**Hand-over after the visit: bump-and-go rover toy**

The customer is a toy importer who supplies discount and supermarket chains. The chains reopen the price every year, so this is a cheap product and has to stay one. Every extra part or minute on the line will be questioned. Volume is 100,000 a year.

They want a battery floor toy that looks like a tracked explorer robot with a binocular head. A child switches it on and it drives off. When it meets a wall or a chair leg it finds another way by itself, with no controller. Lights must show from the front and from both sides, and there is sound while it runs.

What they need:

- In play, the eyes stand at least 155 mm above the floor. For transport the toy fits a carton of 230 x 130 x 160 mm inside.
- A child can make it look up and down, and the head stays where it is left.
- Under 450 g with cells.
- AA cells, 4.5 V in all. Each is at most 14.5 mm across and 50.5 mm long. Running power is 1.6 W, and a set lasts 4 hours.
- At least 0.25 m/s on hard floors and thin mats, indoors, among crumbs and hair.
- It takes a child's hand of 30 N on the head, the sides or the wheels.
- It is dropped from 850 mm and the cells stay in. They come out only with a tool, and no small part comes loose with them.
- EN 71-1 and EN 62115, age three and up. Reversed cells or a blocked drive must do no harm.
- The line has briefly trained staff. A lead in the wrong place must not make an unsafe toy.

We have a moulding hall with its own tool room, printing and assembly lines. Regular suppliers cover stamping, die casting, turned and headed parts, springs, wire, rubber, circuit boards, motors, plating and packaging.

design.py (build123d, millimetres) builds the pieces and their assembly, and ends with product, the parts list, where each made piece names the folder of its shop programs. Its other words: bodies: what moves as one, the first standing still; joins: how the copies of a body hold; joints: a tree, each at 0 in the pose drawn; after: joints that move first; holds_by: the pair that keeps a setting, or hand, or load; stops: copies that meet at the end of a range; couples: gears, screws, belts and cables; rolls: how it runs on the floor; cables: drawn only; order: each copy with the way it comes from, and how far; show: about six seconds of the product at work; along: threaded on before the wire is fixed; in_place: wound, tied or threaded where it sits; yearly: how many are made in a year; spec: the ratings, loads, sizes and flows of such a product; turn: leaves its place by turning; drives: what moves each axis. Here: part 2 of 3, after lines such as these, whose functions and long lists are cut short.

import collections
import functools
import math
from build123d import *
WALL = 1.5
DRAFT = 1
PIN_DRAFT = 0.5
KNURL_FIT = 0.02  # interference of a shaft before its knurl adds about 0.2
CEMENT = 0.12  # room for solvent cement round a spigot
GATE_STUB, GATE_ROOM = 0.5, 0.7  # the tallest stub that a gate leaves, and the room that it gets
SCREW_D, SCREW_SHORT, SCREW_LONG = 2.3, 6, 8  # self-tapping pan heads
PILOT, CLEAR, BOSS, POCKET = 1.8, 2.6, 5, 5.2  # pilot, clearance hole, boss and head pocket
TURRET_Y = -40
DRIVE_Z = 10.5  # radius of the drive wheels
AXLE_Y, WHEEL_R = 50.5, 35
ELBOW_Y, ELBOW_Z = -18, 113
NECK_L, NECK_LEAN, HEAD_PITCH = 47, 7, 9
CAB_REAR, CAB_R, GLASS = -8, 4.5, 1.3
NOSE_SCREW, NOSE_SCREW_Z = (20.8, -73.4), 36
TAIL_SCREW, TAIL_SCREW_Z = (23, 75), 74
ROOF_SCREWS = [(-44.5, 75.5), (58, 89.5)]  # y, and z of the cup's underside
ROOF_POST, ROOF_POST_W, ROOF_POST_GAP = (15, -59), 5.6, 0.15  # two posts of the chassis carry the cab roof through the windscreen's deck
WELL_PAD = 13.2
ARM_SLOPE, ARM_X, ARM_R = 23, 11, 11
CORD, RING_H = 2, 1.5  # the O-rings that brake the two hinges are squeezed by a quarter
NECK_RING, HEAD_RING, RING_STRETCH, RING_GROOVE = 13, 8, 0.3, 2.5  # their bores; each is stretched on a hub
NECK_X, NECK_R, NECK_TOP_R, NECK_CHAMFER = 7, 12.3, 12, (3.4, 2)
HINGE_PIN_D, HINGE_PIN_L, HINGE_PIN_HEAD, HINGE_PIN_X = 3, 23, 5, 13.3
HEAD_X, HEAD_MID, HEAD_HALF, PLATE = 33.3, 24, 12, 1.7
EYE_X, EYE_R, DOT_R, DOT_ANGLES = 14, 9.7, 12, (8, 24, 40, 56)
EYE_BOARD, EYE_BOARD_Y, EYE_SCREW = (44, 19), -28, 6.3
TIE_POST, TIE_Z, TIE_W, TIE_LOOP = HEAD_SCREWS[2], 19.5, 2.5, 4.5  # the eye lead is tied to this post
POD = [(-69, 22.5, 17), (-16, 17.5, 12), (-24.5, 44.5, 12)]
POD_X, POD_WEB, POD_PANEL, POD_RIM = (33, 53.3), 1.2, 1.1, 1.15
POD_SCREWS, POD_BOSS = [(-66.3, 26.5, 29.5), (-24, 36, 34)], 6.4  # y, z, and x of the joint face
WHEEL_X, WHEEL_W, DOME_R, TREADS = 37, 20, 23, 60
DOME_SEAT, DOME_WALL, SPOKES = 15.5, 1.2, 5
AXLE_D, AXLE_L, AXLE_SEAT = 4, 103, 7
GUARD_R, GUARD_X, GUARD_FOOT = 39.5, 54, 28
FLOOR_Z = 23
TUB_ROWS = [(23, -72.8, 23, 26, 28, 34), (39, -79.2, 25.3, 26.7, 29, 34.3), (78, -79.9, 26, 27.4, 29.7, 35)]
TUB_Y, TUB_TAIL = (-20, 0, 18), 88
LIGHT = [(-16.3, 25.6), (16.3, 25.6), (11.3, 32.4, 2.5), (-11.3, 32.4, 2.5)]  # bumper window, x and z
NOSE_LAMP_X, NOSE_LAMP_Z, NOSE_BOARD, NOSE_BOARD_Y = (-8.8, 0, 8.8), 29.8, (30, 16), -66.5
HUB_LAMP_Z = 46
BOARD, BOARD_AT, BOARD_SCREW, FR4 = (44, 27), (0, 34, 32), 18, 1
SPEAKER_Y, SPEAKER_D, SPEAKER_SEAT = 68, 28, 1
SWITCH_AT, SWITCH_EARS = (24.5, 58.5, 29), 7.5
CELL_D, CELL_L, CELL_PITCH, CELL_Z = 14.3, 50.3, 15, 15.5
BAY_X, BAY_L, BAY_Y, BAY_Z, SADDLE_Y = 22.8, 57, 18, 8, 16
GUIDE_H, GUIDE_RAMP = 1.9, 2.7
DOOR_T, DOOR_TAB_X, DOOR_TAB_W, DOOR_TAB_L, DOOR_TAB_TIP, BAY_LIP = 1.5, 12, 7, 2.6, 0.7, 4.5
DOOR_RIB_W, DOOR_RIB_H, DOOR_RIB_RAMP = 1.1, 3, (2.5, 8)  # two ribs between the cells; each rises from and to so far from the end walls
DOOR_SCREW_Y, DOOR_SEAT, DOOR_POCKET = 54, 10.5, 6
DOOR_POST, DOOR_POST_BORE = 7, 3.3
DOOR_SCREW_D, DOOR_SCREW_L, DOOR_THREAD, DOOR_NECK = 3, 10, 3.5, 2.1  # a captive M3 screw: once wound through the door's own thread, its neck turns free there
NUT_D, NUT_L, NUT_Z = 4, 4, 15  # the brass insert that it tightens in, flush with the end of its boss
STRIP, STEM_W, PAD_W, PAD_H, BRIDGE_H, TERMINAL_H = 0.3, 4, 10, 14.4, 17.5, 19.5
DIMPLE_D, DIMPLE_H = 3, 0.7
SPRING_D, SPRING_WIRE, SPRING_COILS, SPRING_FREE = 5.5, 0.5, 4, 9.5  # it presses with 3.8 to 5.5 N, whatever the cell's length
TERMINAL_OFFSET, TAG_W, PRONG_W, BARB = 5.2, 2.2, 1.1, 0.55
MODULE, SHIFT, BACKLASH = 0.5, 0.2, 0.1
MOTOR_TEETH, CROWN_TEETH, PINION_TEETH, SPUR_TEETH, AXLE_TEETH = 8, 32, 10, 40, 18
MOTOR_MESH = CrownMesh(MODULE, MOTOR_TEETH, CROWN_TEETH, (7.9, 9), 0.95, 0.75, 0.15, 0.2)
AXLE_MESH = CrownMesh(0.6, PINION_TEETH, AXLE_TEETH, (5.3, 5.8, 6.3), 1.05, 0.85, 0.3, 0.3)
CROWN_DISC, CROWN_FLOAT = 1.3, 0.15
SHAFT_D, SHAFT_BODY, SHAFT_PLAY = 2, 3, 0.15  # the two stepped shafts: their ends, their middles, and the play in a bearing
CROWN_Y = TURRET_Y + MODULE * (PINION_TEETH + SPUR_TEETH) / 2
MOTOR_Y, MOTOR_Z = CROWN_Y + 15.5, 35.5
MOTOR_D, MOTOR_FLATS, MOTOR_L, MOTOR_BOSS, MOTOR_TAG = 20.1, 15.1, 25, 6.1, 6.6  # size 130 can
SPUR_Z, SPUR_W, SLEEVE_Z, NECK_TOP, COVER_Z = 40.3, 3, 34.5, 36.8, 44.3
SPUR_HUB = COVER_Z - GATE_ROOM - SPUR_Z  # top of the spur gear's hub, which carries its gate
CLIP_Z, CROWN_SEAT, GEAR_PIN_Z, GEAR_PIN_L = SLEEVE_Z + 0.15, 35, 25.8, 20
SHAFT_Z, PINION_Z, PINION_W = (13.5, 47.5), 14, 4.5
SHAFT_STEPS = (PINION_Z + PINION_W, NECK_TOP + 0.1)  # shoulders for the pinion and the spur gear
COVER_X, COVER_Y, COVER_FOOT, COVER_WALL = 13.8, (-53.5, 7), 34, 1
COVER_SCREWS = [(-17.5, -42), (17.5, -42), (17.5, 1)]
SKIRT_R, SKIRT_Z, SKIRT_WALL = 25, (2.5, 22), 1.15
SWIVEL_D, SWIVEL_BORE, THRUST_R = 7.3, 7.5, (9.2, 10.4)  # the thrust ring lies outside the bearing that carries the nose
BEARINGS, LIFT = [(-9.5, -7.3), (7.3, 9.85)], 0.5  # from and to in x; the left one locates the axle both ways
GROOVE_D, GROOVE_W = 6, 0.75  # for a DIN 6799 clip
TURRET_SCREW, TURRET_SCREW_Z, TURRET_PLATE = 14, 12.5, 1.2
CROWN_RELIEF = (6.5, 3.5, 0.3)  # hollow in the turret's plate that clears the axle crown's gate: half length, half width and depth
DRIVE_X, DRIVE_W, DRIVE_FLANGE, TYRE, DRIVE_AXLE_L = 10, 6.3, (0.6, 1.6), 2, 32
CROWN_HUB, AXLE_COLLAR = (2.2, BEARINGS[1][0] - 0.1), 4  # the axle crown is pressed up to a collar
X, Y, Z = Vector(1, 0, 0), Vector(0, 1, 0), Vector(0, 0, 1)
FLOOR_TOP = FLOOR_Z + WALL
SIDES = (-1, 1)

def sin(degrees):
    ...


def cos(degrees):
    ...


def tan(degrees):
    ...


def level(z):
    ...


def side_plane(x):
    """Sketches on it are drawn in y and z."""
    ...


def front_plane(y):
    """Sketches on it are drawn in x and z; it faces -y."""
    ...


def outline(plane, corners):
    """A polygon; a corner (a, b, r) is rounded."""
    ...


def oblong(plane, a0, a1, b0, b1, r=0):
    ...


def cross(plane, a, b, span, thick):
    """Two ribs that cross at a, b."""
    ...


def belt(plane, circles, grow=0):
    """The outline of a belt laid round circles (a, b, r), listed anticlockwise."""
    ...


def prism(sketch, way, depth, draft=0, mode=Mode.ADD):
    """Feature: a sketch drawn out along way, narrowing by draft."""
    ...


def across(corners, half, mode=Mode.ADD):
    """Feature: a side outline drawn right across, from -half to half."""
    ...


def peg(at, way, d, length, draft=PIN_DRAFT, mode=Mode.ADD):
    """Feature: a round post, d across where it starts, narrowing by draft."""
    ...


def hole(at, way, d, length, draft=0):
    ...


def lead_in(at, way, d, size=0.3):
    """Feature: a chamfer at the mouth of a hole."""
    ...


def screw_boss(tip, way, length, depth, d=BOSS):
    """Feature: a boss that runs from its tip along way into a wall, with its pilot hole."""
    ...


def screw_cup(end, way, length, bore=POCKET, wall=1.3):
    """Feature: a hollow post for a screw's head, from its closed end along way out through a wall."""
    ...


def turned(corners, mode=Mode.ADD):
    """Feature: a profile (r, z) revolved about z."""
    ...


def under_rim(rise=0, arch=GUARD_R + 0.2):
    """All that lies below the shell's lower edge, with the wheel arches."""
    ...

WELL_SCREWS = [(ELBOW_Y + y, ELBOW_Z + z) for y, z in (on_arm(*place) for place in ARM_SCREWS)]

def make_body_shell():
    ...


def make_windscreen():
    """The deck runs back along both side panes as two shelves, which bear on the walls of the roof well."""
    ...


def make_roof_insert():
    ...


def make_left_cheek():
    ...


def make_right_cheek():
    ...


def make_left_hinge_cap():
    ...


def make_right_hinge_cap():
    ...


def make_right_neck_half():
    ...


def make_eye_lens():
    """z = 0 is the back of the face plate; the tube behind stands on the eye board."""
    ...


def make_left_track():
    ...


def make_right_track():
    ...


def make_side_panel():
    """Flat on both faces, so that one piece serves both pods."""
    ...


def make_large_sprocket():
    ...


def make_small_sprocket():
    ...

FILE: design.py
@functools.cache
def make_rear_wheel():
    """z runs outward from the tyre's inner edge."""
    def tread(z, r):
        step = 360 / TREADS
        return outline(level(z), [((r + rise) * cos(step * (k + f)), (r + rise) * sin(step * (k + f))) for k in range(TREADS) for f, rise in ((0, 0), (0.36, 1.4), (0.64, 1.4))])

    with BuildPart() as wheel:
        with BuildSketch(Plane.XZ):
            with BuildLine():
                Polyline((WHEEL_R - 1.95, 0), (WHEEL_R, 0), (WHEEL_R - 0.2, 11.5))
                ThreePointArc((WHEEL_R - 0.2, 11.5), (WHEEL_R - 2.6, 17.3), (WHEEL_R - 8, WHEEL_W))
                Polyline((WHEEL_R - 8, WHEEL_W), (DOME_R + 2.7, WHEEL_W), (DOME_R + 2.2, WHEEL_W - 0.7), (DOME_R + 1.5, WHEEL_W - 0.3), (DOME_R + 0.4, WHEEL_W - 0.9), (DOME_R, WHEEL_W - 1.6), (DOME_R, DOME_SEAT),
                         (DOME_R - 1.4, DOME_SEAT), (DOME_R - 1.4, DOME_SEAT - 1.3), (DOME_R + 1.3, DOME_SEAT - 1.3), (DOME_R + 1.4, WHEEL_W - 1.8), (WHEEL_R - 8.2, WHEEL_W - 1.5))
                ThreePointArc((WHEEL_R - 8.2, WHEEL_W - 1.5), (WHEEL_R - 3.9, 16.3), (WHEEL_R - 2.15, 11.5))
                Line((WHEEL_R - 2.15, 11.5), (WHEEL_R - 1.95, 0))
            make_face()
        revolve(axis=Axis.Z)
        loft([tread(-0.1, WHEEL_R - 0.8), tread(WHEEL_W + 0.1, WHEEL_R - 1.25)], ruled=True, mode=Mode.INTERSECT)
        with BuildSketch(level(DOME_SEAT)) as spokes, PolarLocations(DOME_R / 2 + 1.3, SPOKES):
            Rectangle(DOME_R - 1.2, 2.2)
        with BuildPart() as webs:
            prism(spokes.sketch, -Z, 7.5, DRAFT)
            turned([(0, DOME_SEAT), (0, DOME_SEAT - 7), (4, DOME_SEAT - 7), (DOME_R + 1, DOME_SEAT - 2), (DOME_R + 1, DOME_SEAT)], Mode.INTERSECT)
        peg((0, 0, DOME_SEAT + 0.6), -Z, AXLE_D + 3.8, DOME_SEAT - 1.9)
        ring = WHEEL_W + 0.5 - DOME_WALL - 0.3 - DOME_SEAT - 0.6  # takes the press, and then backs the dome's crown
        peg((0, 0, DOME_SEAT + 0.6), Z, AXLE_D + 3.8, ring, DRAFT)
        hole((0, 0, DOME_SEAT + 0.6), Z, AXLE_D + 1, ring, -DRAFT)
        hole((0, 0, 0), Z, AXLE_D - KNURL_FIT, AXLE_L / 2 - WHEEL_X)
        mouth = (0, 0, AXLE_L / 2 - WHEEL_X - AXLE_SEAT)
        hole(mouth, -Z, AXLE_D + 1, 7, -DRAFT)
        lead_in(mouth, Z, AXLE_D - KNURL_FIT, 0.4)
    return wheel.part


def make_hub_dome():
    r, top = DOME_R - 2 * CEMENT, WHEEL_W + 0.5 - DOME_SEAT
    with BuildPart() as dome:
        with BuildSketch(Plane.XZ):
            with BuildLine():
                Polyline((r - 1.3, 1.3), (r - 1.25, 0), (r - 0.3, 0), (r, 0.3), (r, 2.4))
                TangentArc((1, top), (r, 2.4), tangent=(1, 0))
                Polyline((1, top), (0, top), (0, top - DOME_WALL), (1, top - DOME_WALL))
                TangentArc((1, top - DOME_WALL), (r - 1.3, 1.3), tangent=(1, 0))
            make_face()
        revolve(axis=Axis.Z)
        split(bisect_by=side_plane(DOME_R - GATE_STUB), keep=Keep.BOTTOM)  # flat for the gate, sunk in the wheel's seat
    return dome.part


@functools.cache
def tub(inset=0):
    """The chassis as one tall body, or the room that lies inset within it."""
    with BuildPart() as body:
        sections = []
        for z, nose, *halves in TUB_ROWS:
            tail = TUB_TAIL + (z - FLOOR_Z) * tan(DRAFT) - inset
            right = [(halves[0] - inset, nose + 1.08 * inset, 3.5 - inset), *[(x - inset, y) for x, y in zip(halves[1:], TUB_Y)], (halves[3] - inset, tail, 2.8 - inset)]
            sections.append(outline(level(z), right + [(-p[0], *p[1:]) for p in right[::-1]]))
        loft(sections, ruled=True)
        if inset:
            split(bisect_by=level(FLOOR_Z + inset))
    return body.part


def bumper_y(z):
    (z0, y0), (z1, y1) = (row[:2] for row in TUB_ROWS[:2])
    return y0 + (y1 - y0) * (z - z0) / (z1 - z0)


def mudguard(side):
    """Feature: the hood over one rear wheel; it leaves its slide outward."""
    ring = [(29, GUARD_R), (GUARD_X - 6, GUARD_R - 0.3), (GUARD_X, WHEEL_R + 3.4), (GUARD_X, WHEEL_R + 2.4), (29, WHEEL_R + 2.1)]
    with BuildPart() as hood:
        revolve(outline(front_plane(AXLE_Y), [(side * x, WHEEL_R - r) for x, r in ring]), Axis((0, AXLE_Y, WHEEL_R), X))
        profile = [(side * 31.2, GUARD_FOOT - 0.4), (side * (GUARD_X - 7), GUARD_FOOT, 8), (side * (GUARD_X + 1), GUARD_FOOT + 8), (side * (GUARD_X + 1), 80), (side * 30.2, 80)]
        prism(outline(front_plane(100), profile), -Y, 100, mode=Mode.INTERSECT)
    add(hood.part)


BAY_FRONT, BAY_REAR = BAY_Y - BAY_L / 2, BAY_Y + BAY_L / 2
STEMS = [(way * x, BAY_Y - way * (BAY_L / 2 - 0.5)) for way in SIDES for x in (CELL_PITCH / 2, -CELL_PITCH - TERMINAL_OFFSET)]


def guide_outline(start, end, lips):
    """A rib between two plate edges, as x and distance from the end wall; lips says how far it reaches over each."""
    a, b = start + 0.25, end - 0.25
    before, after = ([(x, 0.6), (x + reach, 0.6), (x + reach, GUIDE_H)] if reach else [(x, GUIDE_H)] for x, reach in ((a, -lips[0]), (b, lips[1])))
    return [(a, -0.5), (b, -0.5), *after, *before[::-1]]


GUIDES = [guide_outline(PAD_W / 2, CELL_PITCH - PAD_W / 2, (1.2, 1.2)), guide_outline(-BAY_X - 0.8, -CELL_PITCH - PAD_W / 2, (0, 1.2))]


def saddles(foot, tip):
    """Feature: two ribs across the bay, scalloped to seat the cells."""
    for side in SIDES:
        with BuildSketch(front_plane(BAY_Y + side * SADDLE_Y - 0.55)) as rib:
            with Locations((0, (foot + tip) / 2)):
                Rectangle(2 * BAY_X - 1, abs(tip - foot))
            with Locations((0, CELL_Z)), GridLocations(CELL_PITCH, 0, 3, 1):
                Circle(7.3, mode=Mode.SUBTRACT)
        prism(rib.sketch, Y, 1.1)


def door_slot(side):
    return oblong(front_plane(BAY_FRONT + 0.5), side * DOOR_TAB_X - DOOR_TAB_W / 2 - 0.2, side * DOOR_TAB_X + DOOR_TAB_W / 2 + 0.2, BAY_Z - DOOR_T - 0.15, BAY_Z + 0.1)


@functools.cache
def make_chassis():
    with BuildPart() as cups:  # the nose screws' pockets break out through the bumper
        for side in SIDES:
            peg((side * NOSE_SCREW[0], NOSE_SCREW[1], NOSE_SCREW_Z), -Z, POCKET + 2.6, NOSE_SCREW_Z - FLOOR_Z, -PIN_DRAFT)
        add(tub(WALL / 2), mode=Mode.INTERSECT)
    with BuildPart() as chassis:
        add(tub())
        add(under_rim(0, GUARD_R - 0.7), mode=Mode.INTERSECT)
        for side in SIDES:
            mudguard(side)
        add(tub(WALL), mode=Mode.SUBTRACT)
        add(cups.part)
        prism(outline(front_plane(-70), LIGHT), -Y, 12, mode=Mode.SUBTRACT)
        for side in SIDES:
            hole((side * NOSE_SCREW[0], NOSE_SCREW[1], NOSE_SCREW_Z - WALL), -Z, POCKET, 15, -PIN_DRAFT)
            hole((side * NOSE_SCREW[0], NOSE_SCREW[1], NOSE_SCREW_Z), -Z, CLEAR, WALL)
            hole((side * NOSE_SCREW[0], NOSE_SCREW[1], NOSE_SCREW_Z), Z, BOSS + 0.4, 3)
            screw_cup((side * TAIL_SCREW[0], TAIL_SCREW[1], TAIL_SCREW_Z), -Z, TAIL_SCREW_Z - FLOOR_Z - 0.5, wall=1.2)
            peg((side * TAIL_SCREW[0], TAIL_SCREW[1], TAIL_SCREW_Z), Z, POCKET + 2.2, 1.5, 0)  # socket that locates the shell
            hole((side * TAIL_SCREW[0], TAIL_SCREW[1], TAIL_SCREW_Z), Z, POCKET, 1.5, -3)
            for (y, z, x), wall, depth in zip(POD_SCREWS, (23, 25.9), (8, 7.2)):
                screw_boss((side * x, y, z), -X * side, x - wall, depth, POD_BOSS)
            y, z, _ = POD_SCREWS[1]
            with BuildPart() as gusset:  # ties the pod's rear boss to the floor
                prism(oblong(level(FLOOR_TOP), side * 22 - 3.8, side * 22 + 3.8, y - 0.7, y + 0.7), Z, z + 7 - FLOOR_TOP, PIN_DRAFT)
                prism(outline(front_plane(y + 1), [(side * 18.5, FLOOR_TOP), (side * 27, FLOOR_TOP), (side * 27, z + 6), (side * 24, z + 6)]), -Y, 2, mode=Mode.INTERSECT)
            peg((side * (WHEEL_X + 2.2), AXLE_Y, WHEEL_R), -X * side, AXLE_D + 3.6, 5.5, -DRAFT)  # rear axle bearing
            hole((side * 30, AXLE_Y, WHEEL_R), X * side, AXLE_D + 0.3, 10)
            lead_in((side * (WHEEL_X + 2.2), AXLE_Y, WHEEL_R), -X * side, AXLE_D + 0.3)
            hole((side * 30, AXLE_Y, HUB_LAMP_Z), X * side, 5.25, 6)  # seat of a 5 mm lamp
        # battery bay
        bay = lambda z, grow: oblong(level(z), -BAY_X - grow, BAY_X + grow, BAY_FRONT - grow, BAY_REAR + grow, 0.3 + grow)
        prism(bay(FLOOR_Z, 1.45), -Z, FLOOR_Z - BAY_Z, PIN_DRAFT)
        prism(bay(FLOOR_Z, 0), -Z, FLOOR_Z - BAY_Z, -PIN_DRAFT, Mode.SUBTRACT)
        prism(oblong(level(BAY_Z), -BAY_X, BAY_X, BAY_FRONT - 1.3, BAY_FRONT - 0.15), -Z, BAY_LIP)
        peg((0, BAY_FRONT - 1.4, FLOOR_Z), -Z, 2.6, FLOOR_Z - BAY_Z + BAY_LIP)  # leads the melt from the gate to the floor
        for side in SIDES:
            prism(door_slot(side), -Y, 3, mode=Mode.SUBTRACT)
        saddles(FLOOR_Z, FLOOR_Z - 3)
        with BuildPart() as guides:  # their lips hold the contact plates to the end walls; their ramps lift a cell's plus pole over the plate's edge
            for way in SIDES:
                for guide in GUIDES:
                    prism(outline(level(FLOOR_Z), [(way * x, BAY_Y + way * (BAY_L / 2 - out)) for x, out in guide]), -Z, FLOOR_Z - BAY_Z, PIN_DRAFT)
            ramp = [(-0.4, BAY_Z - 0.1), (GUIDE_H, BAY_Z + GUIDE_RAMP)]
            across([(BAY_Y + way * (BAY_L / 2 - out), z) for way in SIDES for out, z in ramp[::-way]], BAY_X + 2, Mode.SUBTRACT)
        for x, y in STEMS:
            prism(oblong(level(FLOOR_Z), x - STEM_W / 2 - 0.1, x + STEM_W / 2 + 0.1, y - 0.5, y + 0.5), Z, WALL, mode=Mode.SUBTRACT)
        peg((0, DOOR_SCREW_Y, NUT_Z), Z, 7.6, FLOOR_Z - NUT_Z, -PIN_DRAFT)
        prism(oblong(level(NUT_Z), -0.5, 0.5, BAY_REAR + 1, DOOR_SCREW_Y - 3), Z, FLOOR_Z - NUT_Z, -PIN_DRAFT)
        hole((0, DOOR_SCREW_Y, NUT_Z), Z, NUT_D - KNURL_FIT, NUT_L)
        lead_in((0, DOOR_SCREW_Y, NUT_Z), Z, NUT_D - KNURL_FIT)
        hole((0, DOOR_SCREW_Y, NUT_Z), Z, DOOR_SCREW_D + 0.5, FLOOR_Z - NUT_Z, PIN_DRAFT)
        # roof posts, turret sleeve, gear pin, motor cradle and cover bosses
        for side in SIDES:
            tip = ROOF_SCREWS[0][1] - GLASS - ROOF_POST_GAP
            prism(cross(level(tip), side * ROOF_POST[0], ROOF_POST[1], ROOF_POST_W, 1), -Z, tip - FLOOR_TOP, -PIN_DRAFT)
        peg((0, TURRET_Y, FLOOR_TOP), Z, SWIVEL_BORE + 3, SLEEVE_Z - FLOOR_TOP)
        hole((0, TURRET_Y, FLOOR_Z), Z, SWIVEL_BORE, SLEEVE_Z - FLOOR_Z, PIN_DRAFT)
        lead_in((0, TURRET_Y, FLOOR_Z), Z, SWIVEL_BORE)
        peg((0, CROWN_Y, FLOOR_TOP), Z, 5.2, CROWN_SEAT - FLOOR_TOP)
        hole((0, CROWN_Y, CROWN_SEAT), -Z, SHAFT_D + 0.04, CROWN_SEAT - GEAR_PIN_Z)
        lead_in((0, CROWN_Y, CROWN_SEAT), -Z, SHAFT_D + 0.04)
        for y0, y1, half in ((MOTOR_Y - 1.4, MOTOR_Y - 0.1, 8), (MOTOR_Y + MOTOR_L + 0.1, MOTOR_Y + MOTOR_L + 1.4, 5)):
            prism(oblong(level(FLOOR_TOP), -half, half, y0, y1), Z, MOTOR_Z - FLOOR_TOP, PIN_DRAFT)
            hole((0, y0 - 0.1, MOTOR_Z), Y, MOTOR_BOSS + 0.1, 1.5)
        for y in (MOTOR_Y + 4.5, MOTOR_Y + 16):
            prism(oblong(level(FLOOR_TOP), -11.6, 11.6, y - 0.6, y + 0.6), Z, COVER_FOOT - FLOOR_TOP, PIN_DRAFT)
        prism(motor_outline(front_plane(MOTOR_Y + 20), MOTOR_D + 0.1, MOTOR_FLATS, MOTOR_Z), -Y, 19, mode=Mode.SUBTRACT)
        for x, y in COVER_SCREWS:
            screw_boss((x, y, COVER_FOOT), -Z, COVER_FOOT - FLOOR_TOP, COVER_FOOT - FLOOR_TOP)
        # boards, speaker and switch
        for side in SIDES:
            screw_boss((side * BOARD_SCREW, *BOARD_AT[1:]), -Z, BOARD_AT[2] - FLOOR_TOP, BOARD_AT[2] - FLOOR_TOP)
            prism(oblong(level(FLOOR_TOP), side * 14.8 - 1.8, side * 14.8 + 1.8, NOSE_BOARD_Y - 1.6, NOSE_BOARD_Y + FR4 + 1.3), Z, 6, PIN_DRAFT)
            screw_boss((SWITCH_AT[0], SWITCH_AT[1] + side * SWITCH_EARS, SWITCH_AT[2]), -Z, SWITCH_AT[2] - FLOOR_TOP, SWITCH_AT[2] - FLOOR_Z)
        prism(oblong(level(FLOOR_TOP), -NOSE_BOARD[0] / 2 - 0.25, NOSE_BOARD[0] / 2 + 0.25, NOSE_BOARD_Y - 0.3, NOSE_BOARD_Y + FR4 + 0.03), Z, 7, -PIN_DRAFT, Mode.SUBTRACT)
        prism(oblong(level(FLOOR_Z), SWITCH_AT[0] - 2, SWITCH_AT[0] + 2, SWITCH_AT[1] - 3.7, SWITCH_AT[1] + 3.7, 0.5), Z, WALL, mode=Mode.SUBTRACT)
        peg((0, SPEAKER_Y, FLOOR_TOP), Z, SPEAKER_D + 2.8, 3, DRAFT)
        hole((0, SPEAKER_Y, FLOOR_TOP + SPEAKER_SEAT), Z, SPEAKER_D + 0.4, 3)
        hole((0, SPEAKER_Y, FLOOR_TOP), Z, SPEAKER_D - 4, 3)
        for k in range(-2, 3):
            half = min(math.sqrt(11 ** 2 - (4 * k) ** 2), 9.5)
            prism(oblong(level(FLOOR_Z), 4 * k - 1, 4 * k + 1, SPEAKER_Y - half, SPEAKER_Y + half, 0.9), Z, WALL, mode=Mode.SUBTRACT)
    return chassis.part


def make_bumper_window():
    low, high = LIGHT[1][1], LIGHT[2][1]
    slab = lambda a, b: [(bumper_y(z) + depth, z) for depth, z in ((a, low - 2), (b, low - 2), (b, high + 2), (a, high + 2))]
    inner = 1.08 * WALL
    with BuildPart() as flange:
        prism(outline(front_plane(-68), [(-16.4, low - 0.8), (16.4, low - 0.8), (13, high + 1.2), (-13, high + 1.2)]), -Y, 12)
        across(slab(inner, inner + 1), 20, Mode.INTERSECT)
    with BuildPart() as window:
        prism(offset(outline(front_plane(-68), LIGHT), -0.1, mode=Mode.PRIVATE), -Y, 12)
        across(slab(0.3, inner + 1), 20, Mode.INTERSECT)
        add(flange.part)
    return window.part


def make_battery_door():
    under, (foot, crest) = BAY_Z - DOOR_T, DOOR_RIB_RAMP
    rib = [(BAY_FRONT + foot, BAY_Z), (BAY_REAR - foot, BAY_Z), (BAY_REAR - crest, BAY_Z + DOOR_RIB_H), (BAY_FRONT + crest, BAY_Z + DOOR_RIB_H)]
    with BuildPart() as door:
        prism(oblong(level(under), -BAY_X - 1.3, BAY_X + 1.3, BAY_FRONT, BAY_REAR + 1.3, 1), Z, DOOR_T)
        prism(oblong(level(under), -8, 8, BAY_REAR - 3, DOOR_SCREW_Y + 5, 3), Z, DOOR_T)
        for side in SIDES:
            tab = [(BAY_FRONT, under), (BAY_FRONT, BAY_Z), (BAY_FRONT - 0.4, BAY_Z), (BAY_FRONT - DOOR_TAB_L, under + DOOR_TAB_TIP), (BAY_FRONT - DOOR_TAB_L, under)]  # tapered, so that it pivots in its slot
            prism(outline(side_plane(side * DOOR_TAB_X - DOOR_TAB_W / 2), tab), X, DOOR_TAB_W)
            prism(outline(side_plane((side * CELL_PITCH - DOOR_RIB_W) / 2), rib), X, DOOR_RIB_W)  # keeps the door from bowing out of its slots when the toy is dropped
        saddles(BAY_Z, BAY_Z + 3)
        screw_cup((0, DOOR_SCREW_Y, DOOR_SEAT), -Z, DOOR_SEAT - BAY_Z + 1, DOOR_POCKET, 1.1)
        peg((0, DOOR_SCREW_Y, DOOR_SEAT), Z, DOOR_POST, NUT_Z - DOOR_SEAT)  # bears on the insert and its boss, so that the screw can't draw the insert out
        hole((0, DOOR_SCREW_Y, NUT_Z), -Z, DOOR_POST_BORE, NUT_Z - DOOR_SEAT, PIN_DRAFT)  # the loosened screw's thread lies here
        hole((0, DOOR_SCREW_Y, DOOR_SEAT), -Z, DOOR_SCREW_D, WALL)  # tapped M3, to keep the screw
    return door.part




def involute(degrees):
    return tan(degrees) - math.radians(degrees)


def half_tooth(module, teeth, shift, r, thinner=0):
    """Half the angle that a 20 degree involute tooth fills at radius r, in radians."""
    pitch = module * teeth / 2
    at_pitch = (module * (math.pi / 2 + 2 * shift * tan(20)) - thinner) / (2 * pitch)
    return at_pitch + involute(20) - involute(math.degrees(math.acos(min(pitch * cos(20) / r, 1))))


def spur_teeth(z, teeth, shift, width, addendum, dedendum=1.25, module=MODULE, thinner=BACKLASH / 2):
    """Feature: spur teeth from z upward; one points along +x."""
    pitch = module * teeth / 2
    root, tip = pitch - module * (dedendum - shift), pitch + module * (addendum + shift)
    start = max(root, pitch * cos(20))

    def at(k, way, r):
        angle = 360 * k / teeth + way * math.degrees(half_tooth(module, teeth, shift, r, thinner))
        return r * cos(angle), r * sin(angle)

    with BuildSketch(level(z)) as wheel:
        with BuildLine():
            for k in range(teeth):
                for way in SIDES:
                    ThreePointArc(at(k, way, start), at(k, way, 0.6 * start + 0.4 * tip), at(k, way, tip))
                    if start > root:
                        Line(at(k, way, root), at(k, way, start))
                Line(at(k, -1, tip), at(k, 1, tip))
                Line(at(k, 1, root), at(k + 1, -1, root))
        make_face()
    prism(wheel.sketch, Z, width)


def crown_pinion(z, mesh, width):
    """Feature: the pinion of a crown mesh; the crown's teeth give all the backlash."""
    spur_teeth(z, mesh.pinion, SHIFT, width, mesh.addendum, mesh.reach + SHIFT + mesh.clearance / mesh.module, mesh.module, 0)


def crown_root(mesh):
    """From the pinion's axis to the face that carries the crown teeth."""
    return mesh.module * (mesh.pinion / 2 + mesh.addendum + SHIFT) + mesh.clearance


def crown(mesh):
    """Feature: a disc with face teeth for a pinion whose axis lies at z = 0; they hang from above, one along +x."""
    tip, root, sections = mesh.module * (mesh.pinion / 2 - mesh.reach), crown_root(mesh) + 0.05, []
    for r in mesh.radii:
        rolling = r * mesh.pinion / mesh.crown
        slope = math.tan(math.acos(mesh.module * mesh.pinion / 2 * cos(20) / rolling))
        half = rolling * (math.pi / mesh.pinion - half_tooth(mesh.module, mesh.pinion, SHIFT, rolling)) - mesh.backlash / 2
        top = max(tip, rolling - (half - 0.1) / slope)  # cut back where it would run to a point
        sections.append(outline(side_plane(r), [(way * (half + (z - rolling) * slope), z) for way, z in ((-1, top), (1, top), (1, root), (-1, root))]))
    peg((0, 0, crown_root(mesh)), Z, 2 * mesh.radii[-1] + 0.4, CROWN_DISC, 0)
    tooth = loft(sections, ruled=True, mode=Mode.PRIVATE)
    with PolarLocations(0, mesh.crown):
        add(tooth)


def pressed_bore(z0, z1, d=SHAFT_D):
    hole((0, 0, z0), Z, d - KNURL_FIT, z1 - z0)
    lead_in((0, 0, z0), Z, d - KNURL_FIT, 0.2)


def make_motor_pinion():
    """z = 0 faces the motor."""
    with BuildPart() as pinion:
        crown_pinion(1.5, MOTOR_MESH, 4.5)
        peg((0, 0, 0), Z, 5.2, 1.5, 0)
        pressed_bore(0, 6)
    return pinion.part


def make_compound_gear():
    """z = 0 is the height of the motor's axis."""
    face, under = crown_root(MOTOR_MESH), CROWN_SEAT - MOTOR_Z
    with BuildPart() as gear:
        crown(MOTOR_MESH)
        peg((0, 0, face), -Z, 4.6, face - under)
        spur_teeth(face + CROWN_DISC, PINION_TEETH, SHIFT, COVER_Z - CROWN_FLOAT - MOTOR_Z - face - CROWN_DISC, 0.95)
        hole((0, 0, under), Z, SHAFT_D + SHAFT_PLAY, 10)
        lead_in((0, 0, under), Z, SHAFT_D + SHAFT_PLAY, 0.2)
    return gear.part


def make_spur_gear():
    under = SHAFT_STEPS[1] - SPUR_Z
    with BuildPart() as gear:
        spur_teeth(0, SPUR_TEETH, -SHIFT, SPUR_W, 1.05)
        for z, way in ((0, Z), (SPUR_W, -Z)):
            hole((0, 0, z), way, 16, 0.8, 5)
        peg((0, 0, 1), -Z, 5, 1 - under)
        peg((0, 0, 1), Z, 5, SPUR_HUB - 1)
        pressed_bore(under, 5)
    return gear.part


def make_shaft_pinion():
    with BuildPart() as pinion:
        crown_pinion(0, AXLE_MESH, PINION_W)
        pressed_bore(0, PINION_W)
        lead_in((0, 0, PINION_W), -Z, SHAFT_D - KNURL_FIT, 0.2)
    return pinion.part


def make_axle_crown():
    """z = 0 is the turret's axis."""
    with BuildPart() as gear:
        crown(AXLE_MESH)
        peg((0, 0, CROWN_HUB[0]), Z, 5.6, CROWN_HUB[1] - CROWN_HUB[0], 0)
        pressed_bore(*CROWN_HUB, SHAFT_BODY)
    return gear.part


def shaft_profile(*steps):
    """A stepped shaft along z from 0, chamfered at both ends; each step is a diameter and the z at which it ends."""
    (first, _), (last, length) = steps[0], steps[-1]
    shoulders = [(d / 2, z) for (before, z), (after, _) in zip(steps, steps[1:]) for d in (before, after)]
    return [(0, 0), (first / 2 - 0.3, 0), (first / 2, 0.3), *shoulders, (last / 2, length - 0.3), (last / 2 - 0.3, length), (0, length)]


VERTICAL_SHAFT = [(d, z - SHAFT_Z[0]) for d, z in zip((SHAFT_D, SHAFT_BODY, SHAFT_D), (*SHAFT_STEPS, SHAFT_Z[1]))]
DRIVE_AXLE = [(d, DRIVE_AXLE_L / 2 + x) for d, x in ((SHAFT_D, -DRIVE_X), (SHAFT_BODY, CROWN_HUB[0] - 1), (AXLE_COLLAR, CROWN_HUB[0]), (SHAFT_BODY, DRIVE_X), (SHAFT_D, DRIVE_AXLE_L / 2))]
REAR_AXLE = [(AXLE_D, AXLE_L)]
HINGE_PIN = [(HINGE_PIN_D, HINGE_PIN_L), (HINGE_PIN_HEAD, HINGE_PIN_L + 1)]


def shaft(steps):
    with BuildPart() as part:
        turned(shaft_profile(*steps))
    return part.part


def make_vertical_shaft():
    return shaft(VERTICAL_SHAFT)


def make_drive_axle():
    return shaft(DRIVE_AXLE)


def make_rear_axle():
    return shaft(REAR_AXLE)


def make_hinge_pin():
    return shaft(HINGE_PIN)


def axle_bearings(way, depth):
    """Feature: one half of the drive axle's bearings; the one away from the crown gear lets its wheel lift."""
    bore = SHAFT_BODY + SHAFT_PLAY
    for x0, x1 in BEARINGS:
        prism(oblong(level(DRIVE_Z), x0, x1, -4, 4), way, depth, -PIN_DRAFT)
    hole((0, 0, DRIVE_Z), X, bore, 12)
    prism(belt(side_plane(0), [(0, DRIVE_Z, bore / 2), (0, DRIVE_Z + LIFT, bore / 2)]), -X, 12, mode=Mode.SUBTRACT)


def wheel_windows(z, start, half):
    """Feature: an opening for each drive wheel."""
    for side in SIDES:
        x0, x1 = sorted((side * start, side * (DRIVE_X + DRIVE_W + 0.8)))
        prism(oblong(level(z), x0, x1, -half, half, 1), Z, TURRET_PLATE, mode=Mode.SUBTRACT)

def make_turret():
    """The skirt, about the swivel axis, with z as in the toy. The vertical shaft runs only in the short bearing over its pinion; the hollow neck stays clear of it."""
    (low, top), ceiling, foot = SKIRT_Z, SKIRT_Z[1] - TURRET_PLATE, SHAFT_STEPS[0] + GATE_ROOM
    bore, r = SHAFT_BODY + SHAFT_PLAY, SWIVEL_D / 2 - (CLIP_Z - top) * tan(PIN_DRAFT)
    with BuildPart() as turret:
        turned([(0, top), (SKIRT_R - 0.3, top, 1.6), (SKIRT_R, low), (SKIRT_R - SKIRT_WALL, low), (SKIRT_R - SKIRT_WALL - 0.3, ceiling, 0.5), (0, ceiling)])
        turned([(THRUST_R[0] - 0.1, top), (THRUST_R[1] + 0.1, top), (THRUST_R[1], FLOOR_Z), (THRUST_R[0], FLOOR_Z)])
        turned([(0, top), (SWIVEL_D / 2, top), (r, CLIP_Z), (GROOVE_D / 2, CLIP_Z), (GROOVE_D / 2, CLIP_Z + GROOVE_W), (r, CLIP_Z + GROOVE_W), (r - 0.05, NECK_TOP - 0.3), (r - 0.35, NECK_TOP), (0, NECK_TOP)])
        peg((0, 0, ceiling), -Z, bore + 3, ceiling - foot)
        hole((0, 0, foot), Z, bore, top - foot)
        hole((0, 0, top), Z, SHAFT_BODY + 0.6, NECK_TOP - top, -PIN_DRAFT)
        lead_in((0, 0, foot), Z, bore)
        wheel_windows(ceiling, THRUST_R[1] + 0.4, 7)  # the tyres rise into them
        axle_bearings(Z, ceiling - DRIVE_Z)
        for side in SIDES:
            screw_boss((0, side * TURRET_SCREW, TURRET_SCREW_Z), Z, ceiling - TURRET_SCREW_Z, ceiling - TURRET_SCREW_Z)
    return turret.part


def make_turret_plate():
    low, flat, (x, y, deep) = SKIRT_Z[0], SKIRT_R - SKIRT_WALL - GATE_ROOM, CROWN_RELIEF
    with BuildPart() as plate:
        peg((0, 0, low), Z, 2 * (SKIRT_R - SKIRT_WALL - 0.2), TURRET_PLATE, 2)
        prism(oblong(level(low), -flat, flat, -SKIRT_R, SKIRT_R), Z, TURRET_PLATE, 2, Mode.INTERSECT)  # two flats, one of which takes the gate
        prism(oblong(level(low + TURRET_PLATE), -x, x, -y, y, 1), -Z, deep, 45, Mode.SUBTRACT)
        wheel_windows(low, DRIVE_X, 9.3)
        axle_bearings(-Z, DRIVE_Z - low - TURRET_PLATE)
        for side in SIDES:
            screw_cup((0, side * TURRET_SCREW, TURRET_SCREW_Z), -Z, TURRET_SCREW_Z - low - 0.5, wall=1.2)
    return plate.part


def make_drive_wheel():
    """z runs outward from the axle's shoulder."""
    r, (back, seat) = DRIVE_Z - TYRE, DRIVE_FLANGE
    with BuildPart() as wheel:
        turned([(0, 0), (2.5, 0), (2.6, 2.5), (r - 1.2, 2.5), (r - 1.1, back), (r + 0.8, back), (r + 0.8, seat), (r, seat), (r - 0.05, DRIVE_W - 0.3), (r - 0.35, DRIVE_W), (r - 1.15, DRIVE_W), (r - 1.2, 3.7), (2.4, 3.7), (2.3, DRIVE_W), (0, DRIVE_W)])
        pressed_bore(0, DRIVE_W)
    return wheel.part


def make_drive_tyre():
    r, wide = 0.97 * (DRIVE_Z - TYRE), DRIVE_W - DRIVE_FLANGE[1]  # it is stretched on
    with BuildPart() as tyre:
        turned([(r, 0), (DRIVE_Z, 0, 0.8), (DRIVE_Z, wide, 0.8), (r, wide)])
    return tyre.part


def motor_outline(plane, d, flats, middle=0):
    with BuildSketch(plane) as sketch:
        with Locations((0, middle)):
            Circle(d / 2)
            Rectangle(d + 1, flats, mode=Mode.INTERSECT)
    return sketch.sketch


def make_gear_cover():
    can_top = MOTOR_Z + MOTOR_FLATS / 2
    plan = lambda inset: outline(level(COVER_FOOT), [(inset - COVER_X, COVER_Y[0] + inset, 9 - inset), (COVER_X - inset, COVER_Y[0] + inset, 9 - inset), (COVER_X - inset, COVER_Y[1] + inset), (inset - COVER_X, COVER_Y[1] + inset)])
    with BuildPart() as cover:
        prism(plan(0), Z, COVER_Z + COVER_WALL - COVER_FOOT, DRAFT)
        for x, y in COVER_SCREWS:
            prism(belt(level(COVER_FOOT), [(x, y, 3.2), (x * 0.6, y, 4.5)]), Z, WALL)
            hole((x, y, COVER_FOOT), Z, CLEAR, WALL)
        prism(plan(COVER_WALL), Z, COVER_Z - COVER_FOOT, DRAFT, Mode.SUBTRACT)
        for y in (MOTOR_Y + 4.5, MOTOR_Y + 16):  # these hold the motor down
            prism(oblong(level(COVER_Z), -6, 6, y - 0.5, y + 0.5), -Z, COVER_Z - can_top)
        mesh_y, crown_top = CROWN_Y + MODULE * CROWN_TEETH / 2, MOTOR_Z + crown_root(MOTOR_MESH) + CROWN_DISC
        prism(oblong(level(crown_top + CROWN_FLOAT), -1.5, 1.5, mesh_y - 0.5, mesh_y + 0.5), Z, COVER_Z - crown_top, -PIN_DRAFT)  # backs the crown right over its mesh
        prism(oblong(level(COVER_Z), -9, 9, MOTOR_Y + 6, MOTOR_Y + 14.5, 2), Z, 2, mode=Mode.SUBTRACT)  # lets the motor's heat out
        for y, bore, end in ((TURRET_Y, SHAFT_D + SHAFT_PLAY, SHAFT_Z[1]), (CROWN_Y, SHAFT_D + 0.04, GEAR_PIN_Z + GEAR_PIN_L + 0.2)):
            peg((0, y, COVER_Z + 1), Z, 5, SHAFT_Z[1] - COVER_Z - 1)
            hole((0, y, COVER_Z), Z, bore, end - COVER_Z)
            lead_in((0, y, COVER_Z), Z, bore)
    return cover.part


# ---------------------------------------------------------------- contacts and boards


CONTACT_Z = BAY_Z + 0.3
BRIDGE_PADS, TERMINAL_PADS = (-CELL_PITCH / 2, CELL_PITCH / 2), (-TERMINAL_OFFSET,)
SOLDER_EYE = ((TAG_W - STEM_W) / 2, TERMINAL_H - 1.4, 1)
PLUS_GAP = STRIP + DIMPLE_H
SPRING_L = BAY_L - PLUS_GAP - CELL_L - STRIP


def contact_blank(pads, height):
    """The outline, x across and y up, of a plate with a pad for each cell and a split stem: a tag and a barbed prong."""
    barb, half, root, left = FLOOR_TOP + 0.05 - CONTACT_Z, STEM_W / 2, 2.5, pads[0] - PAD_W / 2
    prong = [(half, barb), (half + BARB, barb), (half - 0.2, BRIDGE_H), (half - PRONG_W, BRIDGE_H), (half - PRONG_W, root)]
    tag = [(TAG_W - half, root), (TAG_W - half, height), (0.3 - half, height), (-half, height - 0.5), (-half, PAD_H)]
    right = [(x, y) for end in pads[1:] for x, y in ((end + PAD_W / 2, 0), (end + PAD_W / 2, PAD_H), (half + 0.8, PAD_H), (half + 0.8, root), (half, root))] or [(half, 0)]
    return [(left, 0), *right, *prong, *tag, (left, PAD_H)]


def contact(pads, height, eyes=()):
    """Lies in xy. A dimple meets a cell's plus pole, or centres the spring for its minus pole."""
    with BuildPart() as part:
        prism(outline(Plane.XY, contact_blank(pads, height)), Z, STRIP)
        for x, y, d in eyes:
            hole((x, y, 0), Z, d, STRIP)
        for x in pads:
            peg((x, CELL_Z - CONTACT_Z, STRIP), Z, DIMPLE_D + 2 * DIMPLE_H, DIMPLE_H, 45)
            hole((x, CELL_Z - CONTACT_Z, 0), Z, DIMPLE_D + 2 * DIMPLE_H, DIMPLE_H, 45)
    return part.part


def make_bridge_contact():
    return contact(BRIDGE_PADS, BRIDGE_H)


def make_terminal_contact():
    return contact(TERMINAL_PADS, TERMINAL_H, [SOLDER_EYE])


def make_cell_spring():
    """At its fitted length."""
    with BuildPart() as spring:
        peg((0, 0, 0), Z, SPRING_D, SPRING_L, 0)
        hole((0, 0, 0), Z, SPRING_D - 2 * SPRING_WIRE, SPRING_L)
    return spring.part


# Each pin-out has its own series of two-pole plug (JST PH, XH, EH and ZH, Molex PicoBlade), so that unlike leads can't be swapped
Series = collections.namedtuple("Series", "socket plug pitch hole pin tail length front back wall floor height mated")  # front and back in y from the pins; mated: the height with the plug in
PH = Series("Socket", "Plug", 2, 0.75, 0.5, 3.4, 5.9, -2.8, 1.7, 0.5, 1.8, 6, 8)
XH = Series("XH socket", "XH plug", 2.5, 1, 0.64, 3.4, 7.4, -3.4, 2.35, 0.8, 2, 7, 9.8)
EH = Series("EH socket", "EH plug", 2.5, 1, 0.64, 3.2, 7.5, -2.2, 1.6, 0.5, 1.6, 6, 8.1)
ZH = Series("ZH socket", "ZH plug", 1.5, 0.73, 0.5, 2.7, 4.5, -2.2, 1.3, 0.5, 1.3, 4.5, 5.6)
PICOBLADE = Series("PicoBlade socket", "PicoBlade plug", 1.25, 0.5, 0.3, 2.3, 4.25, -1.15, 2.05, 0.5, 1.3, 4.2, 5.2)
SOCKETS = {"nose": (-10, -9.5, PH), "motor": (1, -9.5, EH), "eyes": (10, -9.5, PH),
           "right hub": (-15, 9.5, ZH), "speaker": (-5, 9.5, PICOBLADE), "supply": (5, 9.5, XH), "left hub": (15, 9.5, ZH)}
PLUG_FIT = 0.02  # a plug's grip on each end wall of its socket
LAMP_PITCH, LAMP_HOLE, WIRE_HOLE = 2.54, 0.9, 1  # lamps have 2.54 between their legs
NOSE_LAMP_UP = NOSE_LAMP_Z - FLOOR_TOP - NOSE_BOARD[1] / 2
NOSE_PADS = [(-9, 5.5), (-6, 5.5)]


def board(size, holes):
    with BuildPart() as part:
        prism(oblong(Plane.XY, -size[0] / 2, size[0] / 2, -size[1] / 2, size[1] / 2), Z, FR4)
        for x, y, d in holes:
            hole((x, y, 0), Z, d, FR4)
    return part.part


def make_sound_board():
    return board(BOARD, [(side * BOARD_SCREW, 0, CLEAR) for side in SIDES] + [(x + side * series.pitch / 2, y, series.hole) for x, y, series in SOCKETS.values() for side in SIDES])


def make_nose_board():
    return board(NOSE_BOARD, [(x + side * LAMP_PITCH / 2, NOSE_LAMP_UP, LAMP_HOLE) for x in NOSE_LAMP_X for side in SIDES] + [(*pad, WIRE_HOLE) for pad in NOSE_PADS])


def make_eye_board():
    lamps = [(eye * EYE_X + side * LAMP_PITCH / 2, 0, LAMP_HOLE) for eye in SIDES for side in SIDES]
    return board(EYE_BOARD, lamps + [(0, side * EYE_SCREW, CLEAR) for side in SIDES] + [(side * PH.pitch / 2, 0, PH.hole) for side in SIDES])




def screw(length):
    """Self-tapping pan head; z = 0 is the face that bears on the work."""
    with BuildPart() as part:
        turned([(0, -length), (0.25, -length), (SCREW_D / 2, 1.84 - length), (SCREW_D / 2, 0), (2.2, 0), (2.2, 1.1), (1.45, 1.9), (0, 1.9)])
        with Locations((0, 0, 1.9)):
            for turn in (0, 90):
                Box(2.2, 0.55, 2, rotation=(0, 0, turn), mode=Mode.SUBTRACT)
    return part.part


def make_short_screw():
    return screw(SCREW_SHORT)


def make_long_screw():
    return screw(SCREW_LONG)


def make_door_screw():
    """A captive pan head screw: threaded at its tip only; z = 0 is the face that bears on the door."""
    r, neck = DOOR_SCREW_D / 2, DOOR_THREAD - DOOR_SCREW_L
    with BuildPart() as part:
        turned([(0, -DOOR_SCREW_L), (r - 0.35, -DOOR_SCREW_L), (r, 0.35 - DOOR_SCREW_L), (r, neck), (DOOR_NECK / 2, neck), (DOOR_NECK / 2, 0), (2.8, 0), (2.8, 1.1), (1.6, 2.4), (0, 2.4)])
        with Locations((0, 0, 2.4)):
            for turn in (0, 90):
                Box(3, 0.7, 3, rotation=(0, 0, turn), mode=Mode.SUBTRACT)
    return part.part


def make_door_nut():
    with BuildPart() as nut:
        peg((0, 0, 0), -Z, NUT_D, NUT_L, 0)
        hole((0, 0, 0), -Z, DOOR_SCREW_D, NUT_L)
    return nut.part


def make_turret_clip():
    with BuildPart() as clip:
        peg((0, 0, 0), Z, 12, 0.7, 0)
        hole((0, 0, 0), Z, GROOVE_D, 0.7)
        prism(oblong(Plane.XY, 0, 7, -2.6, 2.6), Z, 0.7, mode=Mode.SUBTRACT)
    return clip.part


def o_ring(bore):
    with BuildPart() as ring:
        Torus((bore + CORD) / 2, CORD / 2)
    return ring.part


def make_neck_ring():
    return o_ring(NECK_RING)


def make_head_ring():
    return o_ring(HEAD_RING)


def make_cable_tie():
    """Drawn tight round a post on the z axis and the two wires at its side."""
    loop = [(0, 0, POCKET / 2 + 1.4), (0.1 - TIE_LOOP, 0, 1)]
    with BuildPart() as tie:
        prism(belt(Plane.XY, loop, 0.9), Z, TIE_W)
        prism(oblong(level(-0.9), -2, 2, 4.3, 7.8, 0.5), Z, TIE_W + 1.8)
        prism(belt(Plane.XY, loop), Z, TIE_W, mode=Mode.SUBTRACT)
    return tie.part


def make_gear_pin():
    with BuildPart() as pin:
        peg((0, 0, 0), Z, SHAFT_D, GEAR_PIN_L, 0)
        chamfer(pin.edges().filter_by(GeomType.CIRCLE), 0.2)
    return pin.part


def make_motor():
    """z = 0 is the can's front."""
    with BuildPart() as motor:
        prism(motor_outline(Plane.XY, MOTOR_D, MOTOR_FLATS), -Z, MOTOR_L - 5)
        fillet(motor.faces().sort_by(Axis.Z)[-1].edges(), 0.9)
        prism(motor_outline(level(5 - MOTOR_L), MOTOR_D - 1, MOTOR_FLATS - 1), -Z, 5)
        peg((0, 0, 0), Z, MOTOR_BOSS, 1.6, 0)
        hole((0, 0, 1.6), -Z, SHAFT_D + 0.04, 4.2)
        peg((0, 0, -MOTOR_L), -Z, MOTOR_BOSS, 1.5, 0)
        for side in SIDES:
            prism(oblong(level(-MOTOR_L), side * MOTOR_TAG - 0.2, side * MOTOR_TAG + 0.2, -1, 1), -Z, 3)
    return motor.part


def make_motor_shaft():
    with BuildPart() as part:
        peg((0, 0, -2.5), Z, SHAFT_D, 11.5, 0)
        chamfer(part.edges().group_by(Axis.Z)[-1], 0.2)
    return part.part


def make_capacitor():
    """A ceramic disc whose legs end on the motor's tags."""
    with BuildPart() as part:
        peg((0, -1, 7), Y, 5, 2, 0)
        fillet(part.edges().filter_by(GeomType.CIRCLE), 0.7)
        for side in SIDES:
            leg = [(1, 5.6), (MOTOR_TAG - 0.25, 2.4), (MOTOR_TAG - 0.25, 1), (MOTOR_TAG + 0.25, 1), (MOTOR_TAG + 0.25, 2.7), (1.25, 6.05)]
            prism(outline(front_plane(0.25), [(side * x, z) for x, z in leg]), -Y, 0.5)
    return part.part


def make_cell():
    r = CELL_D / 2
    with BuildPart() as cell:
        turned([(0, 0), (r - 0.4, 0), (r, 0.5), (r, CELL_L - 1.7), (r - 0.4, CELL_L - 1.2), (2.55, CELL_L - 1.2), (2.55, CELL_L), (0, CELL_L)])
    return cell.part


def make_speaker():
    """z = 0 is the rim's front; gasket, cone, basket, magnet and solder tags."""
    r = SPEAKER_D / 2
    with BuildPart() as speaker:
        turned([(0, -0.9), (2.5, -1.1), (4.9, -1.8), (r - 2, -0.5), (r - 2, 0), (r, 0), (r, -1.1), (r - 2.3, -1.1), (r - 2.8, -3.1), (6.75, -3.1), (6.75, -5, 0.5), (0, -5)])
        prism(oblong(level(-3.1), -2.6, 2.6, -10.7, -7.1), -Z, 0.7)
    return speaker.part


def make_switch():
    """z = 0 is the face of its two ears; the pins point up."""
    with BuildPart() as switch:
        prism(oblong(Plane.XY, -2.85, 2.85, -9.75, 9.75, 1), Z, 0.5)
        prism(oblong(Plane.XY, -2.85, 2.85, -5.2, 5.2), Z, 5.2)
        prism(oblong(Plane.XY, -1.6, 1.6, -3.1, 3.1), Z, 2, mode=Mode.SUBTRACT)
        for side in SIDES:
            hole((0, side * SWITCH_EARS, 0), Z, 2.4, 0.5)
        for y in (-3, 0, 3):
            prism(oblong(level(5.2), -0.8, 0.8, y - 0.2, y + 0.2), Z, 2.8)
    return switch.part


def make_switch_lever():
    with BuildPart() as lever:
        prism(oblong(level(1.95), -1.5, 1.5, -3, 0), -Z, 9.95)
    return lever.part


def lamp(d, height, legs):
    """A leaded LED, its flange on z = 0."""
    with BuildPart() as part:
        turned([(0, 0), (d / 2 + 0.4, 0), (d / 2 + 0.4, 1), (d / 2, 1), (d / 2, height, d / 2 - 0.1), (0, height)])
        for side in SIDES:
            prism(oblong(Plane.XY, side * LAMP_PITCH / 2 - 0.25, side * LAMP_PITCH / 2 + 0.25, -0.25, 0.25), -Z, legs)
    return part.part


def make_nose_lamp():
    return lamp(3, 5.2, 3)


def make_eye_lamp():
    return lamp(5, 8.6, 3)


def make_hub_lamp():
    return lamp(5, 8.6, 5)


def header(series):
    """A board's socket; its two pins stand on the x axis."""
    x, inner = series.length / 2, series.length / 2 - series.wall
    depth = series.height - series.floor
    with BuildPart() as socket:
        prism(oblong(Plane.XY, -x, x, series.front, series.back), Z, series.height)
        prism(oblong(level(series.floor), -inner, inner, series.front + series.wall, series.back - series.wall), Z, depth, mode=Mode.SUBTRACT)
        prism(oblong(level(series.floor), -0.6, 0.6, series.back - series.wall, series.back), Z, depth, mode=Mode.SUBTRACT)  # keyway
        for side in SIDES:
            middle, half = side * series.pitch / 2, series.pin / 2
            prism(oblong(Plane.XY, middle - half, middle + half, -half, half), -Z, series.tail)
    return socket.part


def housing(series):
    """A lead's plug, as it sits in its socket."""
    x, inner = series.length / 2 - 0.05, series.length / 2 - series.wall + PLUG_FIT
    front, back = series.front + series.wall + PLUG_FIT, series.back - series.wall - PLUG_FIT
    depth = series.height - series.floor
    with BuildPart() as plug:
        prism(oblong(level(series.floor), -inner, inner, front, back), Z, depth)
        prism(oblong(level(series.floor + 0.4), -0.5, 0.5, back, series.back), Z, depth - 0.4)  # key
        prism(oblong(level(series.height), -x, x, series.front, series.back), Z, series.mated - series.height)
    return plug.part


def make_socket():
    return header(PH)


def make_plug():
    return housing(PH)


def make_xh_socket():
    return header(XH)


def make_xh_plug():
    return housing(XH)


def make_eh_socket():
    return header(EH)


def make_eh_plug():
    return housing(EH)


def make_zh_socket():
    return header(ZH)


def make_zh_plug():
    return housing(ZH)


def make_picoblade_socket():
    return header(PICOBLADE)


def make_picoblade_plug():
    return housing(PICOBLADE)


# ---------------------------------------------------------------- places


def facing(at, way, x_dir=None):
    """Puts a piece's origin at a point, with its z along way."""
    return Plane(origin=at, z_dir=way, x_dir=x_dir).location


def point(place, *at):
    return [round(v, 3) for v in (place * Pos(*at)).position]


HERE = Location()
TURRET = Pos(0, TURRET_Y, 0)
ELBOW = Pos(0, ELBOW_Y, ELBOW_Z)
NECK = ELBOW * Rot(NECK_LEAN, 0, 0)
HEAD = Pos((NECK * Pos(0, 0, NECK_L)).position) * Rot(HEAD_PITCH, 0, 0)
MOTOR = facing((0, MOTOR_Y, MOTOR_Z), -Y, X)
SOUND = Pos(BOARD_AT)
NOSE = facing((0, NOSE_BOARD_Y + FR4, FLOOR_TOP + NOSE_BOARD[1] / 2), -Y, X)
EYES = HEAD * facing((0, EYE_BOARD_Y + FR4, HEAD_MID), -Y, X)
EYE_SOCKET = EYES * facing((0, 0, 0), -Z, -X)
PLUG_PLACES = {series: [SOUND * Pos(x, y, FR4) for x, y, kind in SOCKETS.values() if kind == series] for series in (PH, XH, EH, ZH, PICOBLADE)}
SPEAKER = facing((0, SPEAKER_Y, FLOOR_TOP + SPEAKER_SEAT), -Z, -X)
HUB_LAMP_X = TUB_ROWS[1][-1] + (HUB_LAMP_Z - 2.9 - TUB_ROWS[1][0]) * tan(DRAFT) - WALL - 1
BAY_ENDS = [facing((0, BAY_FRONT, CONTACT_Z), Y, -X), facing((0, BAY_REAR, CONTACT_Z), -Y, X)]
MINUS_ENDS = [facing((k * CELL_PITCH, BAY_Y - way * (BAY_L / 2 - STRIP), CELL_Z), Y * way) for k, way in ((-1, 1), (0, -1), (1, 1))]
CROWN_TURN = 180 / CROWN_TEETH  # tooth in gap, all down the train
SPUR_TURN = 90 + (270 - CROWN_TURN) % (360 / PINION_TEETH) * PINION_TEETH / SPUR_TEETH + 180 / SPUR_TEETH

if __name__ == "__main__":
    short_screw, long_screw, cell, socket, plug = make_short_screw(), make_long_screw(), make_cell(), make_socket(), make_plug()
    dome, large, small, panel, lens = make_hub_dome(), make_large_sprocket(), make_small_sprocket(), make_side_panel(), make_eye_lens()
    drive_wheel, tyre, bridge, terminal = make_drive_wheel(), make_drive_tyre(), make_bridge_contact(), make_terminal_contact()
    nose_lamp, eye_lamp, hub_lamp, spring = make_nose_lamp(), make_eye_lamp(), make_hub_lamp(), make_cell_spring()
    assembly = Compound(children=[
        HERE * make_chassis(),  # Chassis-1
        HERE * make_bumper_window(),  # Bumper window-1
        HERE * make_battery_door(),  # Battery door-1
        facing((0, DOOR_SCREW_Y, DOOR_SEAT - WALL), -Z) * make_door_screw(),  # Door screw-1
        facing((0, DOOR_SCREW_Y, NUT_Z), -Z) * make_door_nut(),  # Door nut-1
        *[end * Pos(-CELL_PITCH / 2, 0, 0) * bridge for end in BAY_ENDS],  # Bridge contact
        *[end * Pos(CELL_PITCH + TERMINAL_OFFSET, 0, 0) * terminal for end in BAY_ENDS],  # Terminal contact
        *[place * spring for place in MINUS_ENDS],  # Cell spring
        *[place * Pos(0, 0, SPRING_L) * cell for place in MINUS_ENDS],  # Cell
        Pos(SWITCH_AT) * make_switch(),  # Switch-1
        Pos(SWITCH_AT) * make_switch_lever(),  # Switch lever-1
        *[Pos(SWITCH_AT) * Pos(0, side * SWITCH_EARS, 0.5) * short_screw for side in SIDES],  # Switch screw
        SPEAKER * make_speaker(),  # Speaker-1
        SOUND * make_sound_board(),  # Sound board-1
        *[SOUND * Pos(side * BOARD_SCREW, 0, FR4) * long_screw for side in SIDES],  # Board screw
        *[place * socket for place in PLUG_PLACES[PH] + [EYE_SOCKET]],  # Socket
        *[place * plug for place in PLUG_PLACES[PH] + [EYE_SOCKET]],  # Plug
        *[place * make_xh_socket() for place in PLUG_PLACES[XH]],  # XH socket
        *[place * make_xh_plug() for place in PLUG_PLACES[XH]],  # XH plug
        *[place * make_eh_socket() for place in PLUG_PLACES[EH]],  # EH socket
        *[place * make_eh_plug() for place in PLUG_PLACES[EH]],  # EH plug
        *[place * make_zh_socket() for place in PLUG_PLACES[ZH]],  # ZH socket
        *[place * make_zh_plug() for place in PLUG_PLACES[ZH]],  # ZH plug
        *[place * make_picoblade_socket() for place in PLUG_PLACES[PICOBLADE]],  # PicoBlade socket
        *[place * make_picoblade_plug() for place in PLUG_PLACES[PICOBLADE]],  # PicoBlade plug
        NOSE * make_nose_board(),  # Nose board-1
        *[NOSE * Pos(x, NOSE_LAMP_UP, FR4) * nose_lamp for x in NOSE_LAMP_X],  # Nose lamp
        *[facing((side * HUB_LAMP_X, AXLE_Y, HUB_LAMP_Z), X * side, Y) * hub_lamp for side in SIDES],  # Hub lamp
        MOTOR * make_motor(),  # Motor-1
        MOTOR * make_motor_shaft(),  # Motor shaft-1
        Pos(0, MOTOR_Y + MOTOR_L + 2.2, MOTOR_Z) * make_capacitor(),  # Capacitor-1
        MOTOR * Pos(0, 0, 3) * make_motor_pinion(),  # Motor pinion-1
        Pos(0, CROWN_Y, GEAR_PIN_Z) * make_gear_pin(),  # Gear pin-1
        Pos(0, CROWN_Y, MOTOR_Z) * Rot(0, 0, CROWN_TURN) * make_compound_gear(),  # Compound gear-1
        TURRET * Pos(0, 0, SPUR_Z) * Rot(0, 0, SPUR_TURN) * make_spur_gear(),  # Spur gear-1
        HERE * make_gear_cover(),  # Gear cover-1
        *[Pos(x, y, COVER_FOOT + WALL) * long_screw for x, y in COVER_SCREWS],  # Cover screw
        TURRET * make_turret(),  # Turret-1
        TURRET * make_turret_plate(),  # Turret plate-1
        *[TURRET * facing((0, side * TURRET_SCREW, TURRET_SCREW_Z - WALL), -Z) * long_screw for side in SIDES],  # Turret screw
        TURRET * Pos(0, 0, CLIP_Z + GROOVE_W - 0.7) * make_turret_clip(),  # Turret clip-1
        TURRET * Pos(0, 0, SHAFT_Z[0]) * make_vertical_shaft(),  # Vertical shaft-1
        TURRET * Pos(0, 0, PINION_Z) * make_shaft_pinion(),  # Shaft pinion-1
        TURRET * facing((-DRIVE_AXLE_L / 2, 0, DRIVE_Z), X) * make_drive_axle(),  # Drive axle-1
        TURRET * facing((0, 0, DRIVE_Z), X, Z) * Rot(0, 0, 180 / AXLE_TEETH) * make_axle_crown(),  # Axle crown-1
        *[TURRET * facing((side * DRIVE_X, 0, DRIVE_Z), X * side) * drive_wheel for side in SIDES],  # Drive wheel
        *[TURRET * facing((side * (DRIVE_X + DRIVE_FLANGE[1]), 0, DRIVE_Z), X * side) * tyre for side in SIDES],  # Drive tyre
        facing((-AXLE_L / 2, AXLE_Y, WHEEL_R), X) * make_rear_axle(),  # Rear axle-1
        *[facing((side * WHEEL_X, AXLE_Y, WHEEL_R), X * side, Y) * make_rear_wheel() for side in SIDES],  # Rear wheel
        *[facing((side * (WHEEL_X + DOME_SEAT), AXLE_Y, WHEEL_R), X * side, Y) * dome for side in SIDES],  # Hub dome
        HERE * make_right_track(),  # Right track-1
        HERE * make_left_track(),  # Left track-1
        *[facing((side * (x + WALL), y, z), X * side) * long_screw for side in SIDES for y, z, x in POD_SCREWS],  # Track screw
        *[Pos(x, 0, 0) * panel for x in (-POD_X[1], POD_X[1] - POD_PANEL)],  # Side panel
        *[facing((side * POD_X[1], *POD[0][:2]), X * side, Y) * large for side in SIDES],  # Large sprocket
        *[facing((side * POD_X[1], *POD[1][:2]), X * side, Y) * small for side in SIDES],  # Small sprocket
        HERE * make_body_shell(),  # Body shell-1
        *[facing((side * x, y, z - WALL), -Z) * long_screw for (x, y), z in ((NOSE_SCREW, NOSE_SCREW_Z), (TAIL_SCREW, TAIL_SCREW_Z)) for side in SIDES],  # Body screw
        HERE * make_windscreen(),  # Windscreen-1
        HERE * make_roof_insert(),  # Roof insert-1
        *[facing((0, y, z - deck), -Z) * long_screw for (y, z), deck in zip(ROOF_SCREWS, (GLASS, 0))],  # Roof screw
        ELBOW * make_right_cheek(),  # Right cheek-1
        ELBOW * make_left_cheek(),  # Left cheek-1
        *[facing((side * (WELL_PAD + 0.04), y, z), X * side) * long_screw for side in SIDES for y, z in WELL_SCREWS],  # Bracket screw
        ELBOW * facing((4, 0, 0), X) * long_screw,  # Hinge screw-1
        ELBOW * facing((NECK_X + RING_H / 2, 0, 0), X) * make_neck_ring(),  # Neck ring-1
        ELBOW * facing((-ARM_X, 0, 0), -X, Y) * make_right_hinge_cap(),  # Right hinge cap-1
        ELBOW * facing((ARM_X, 0, 0), X, Y) * make_left_hinge_cap(),  # Left hinge cap-1
        NECK * make_right_neck_half(),  # Right neck half-1
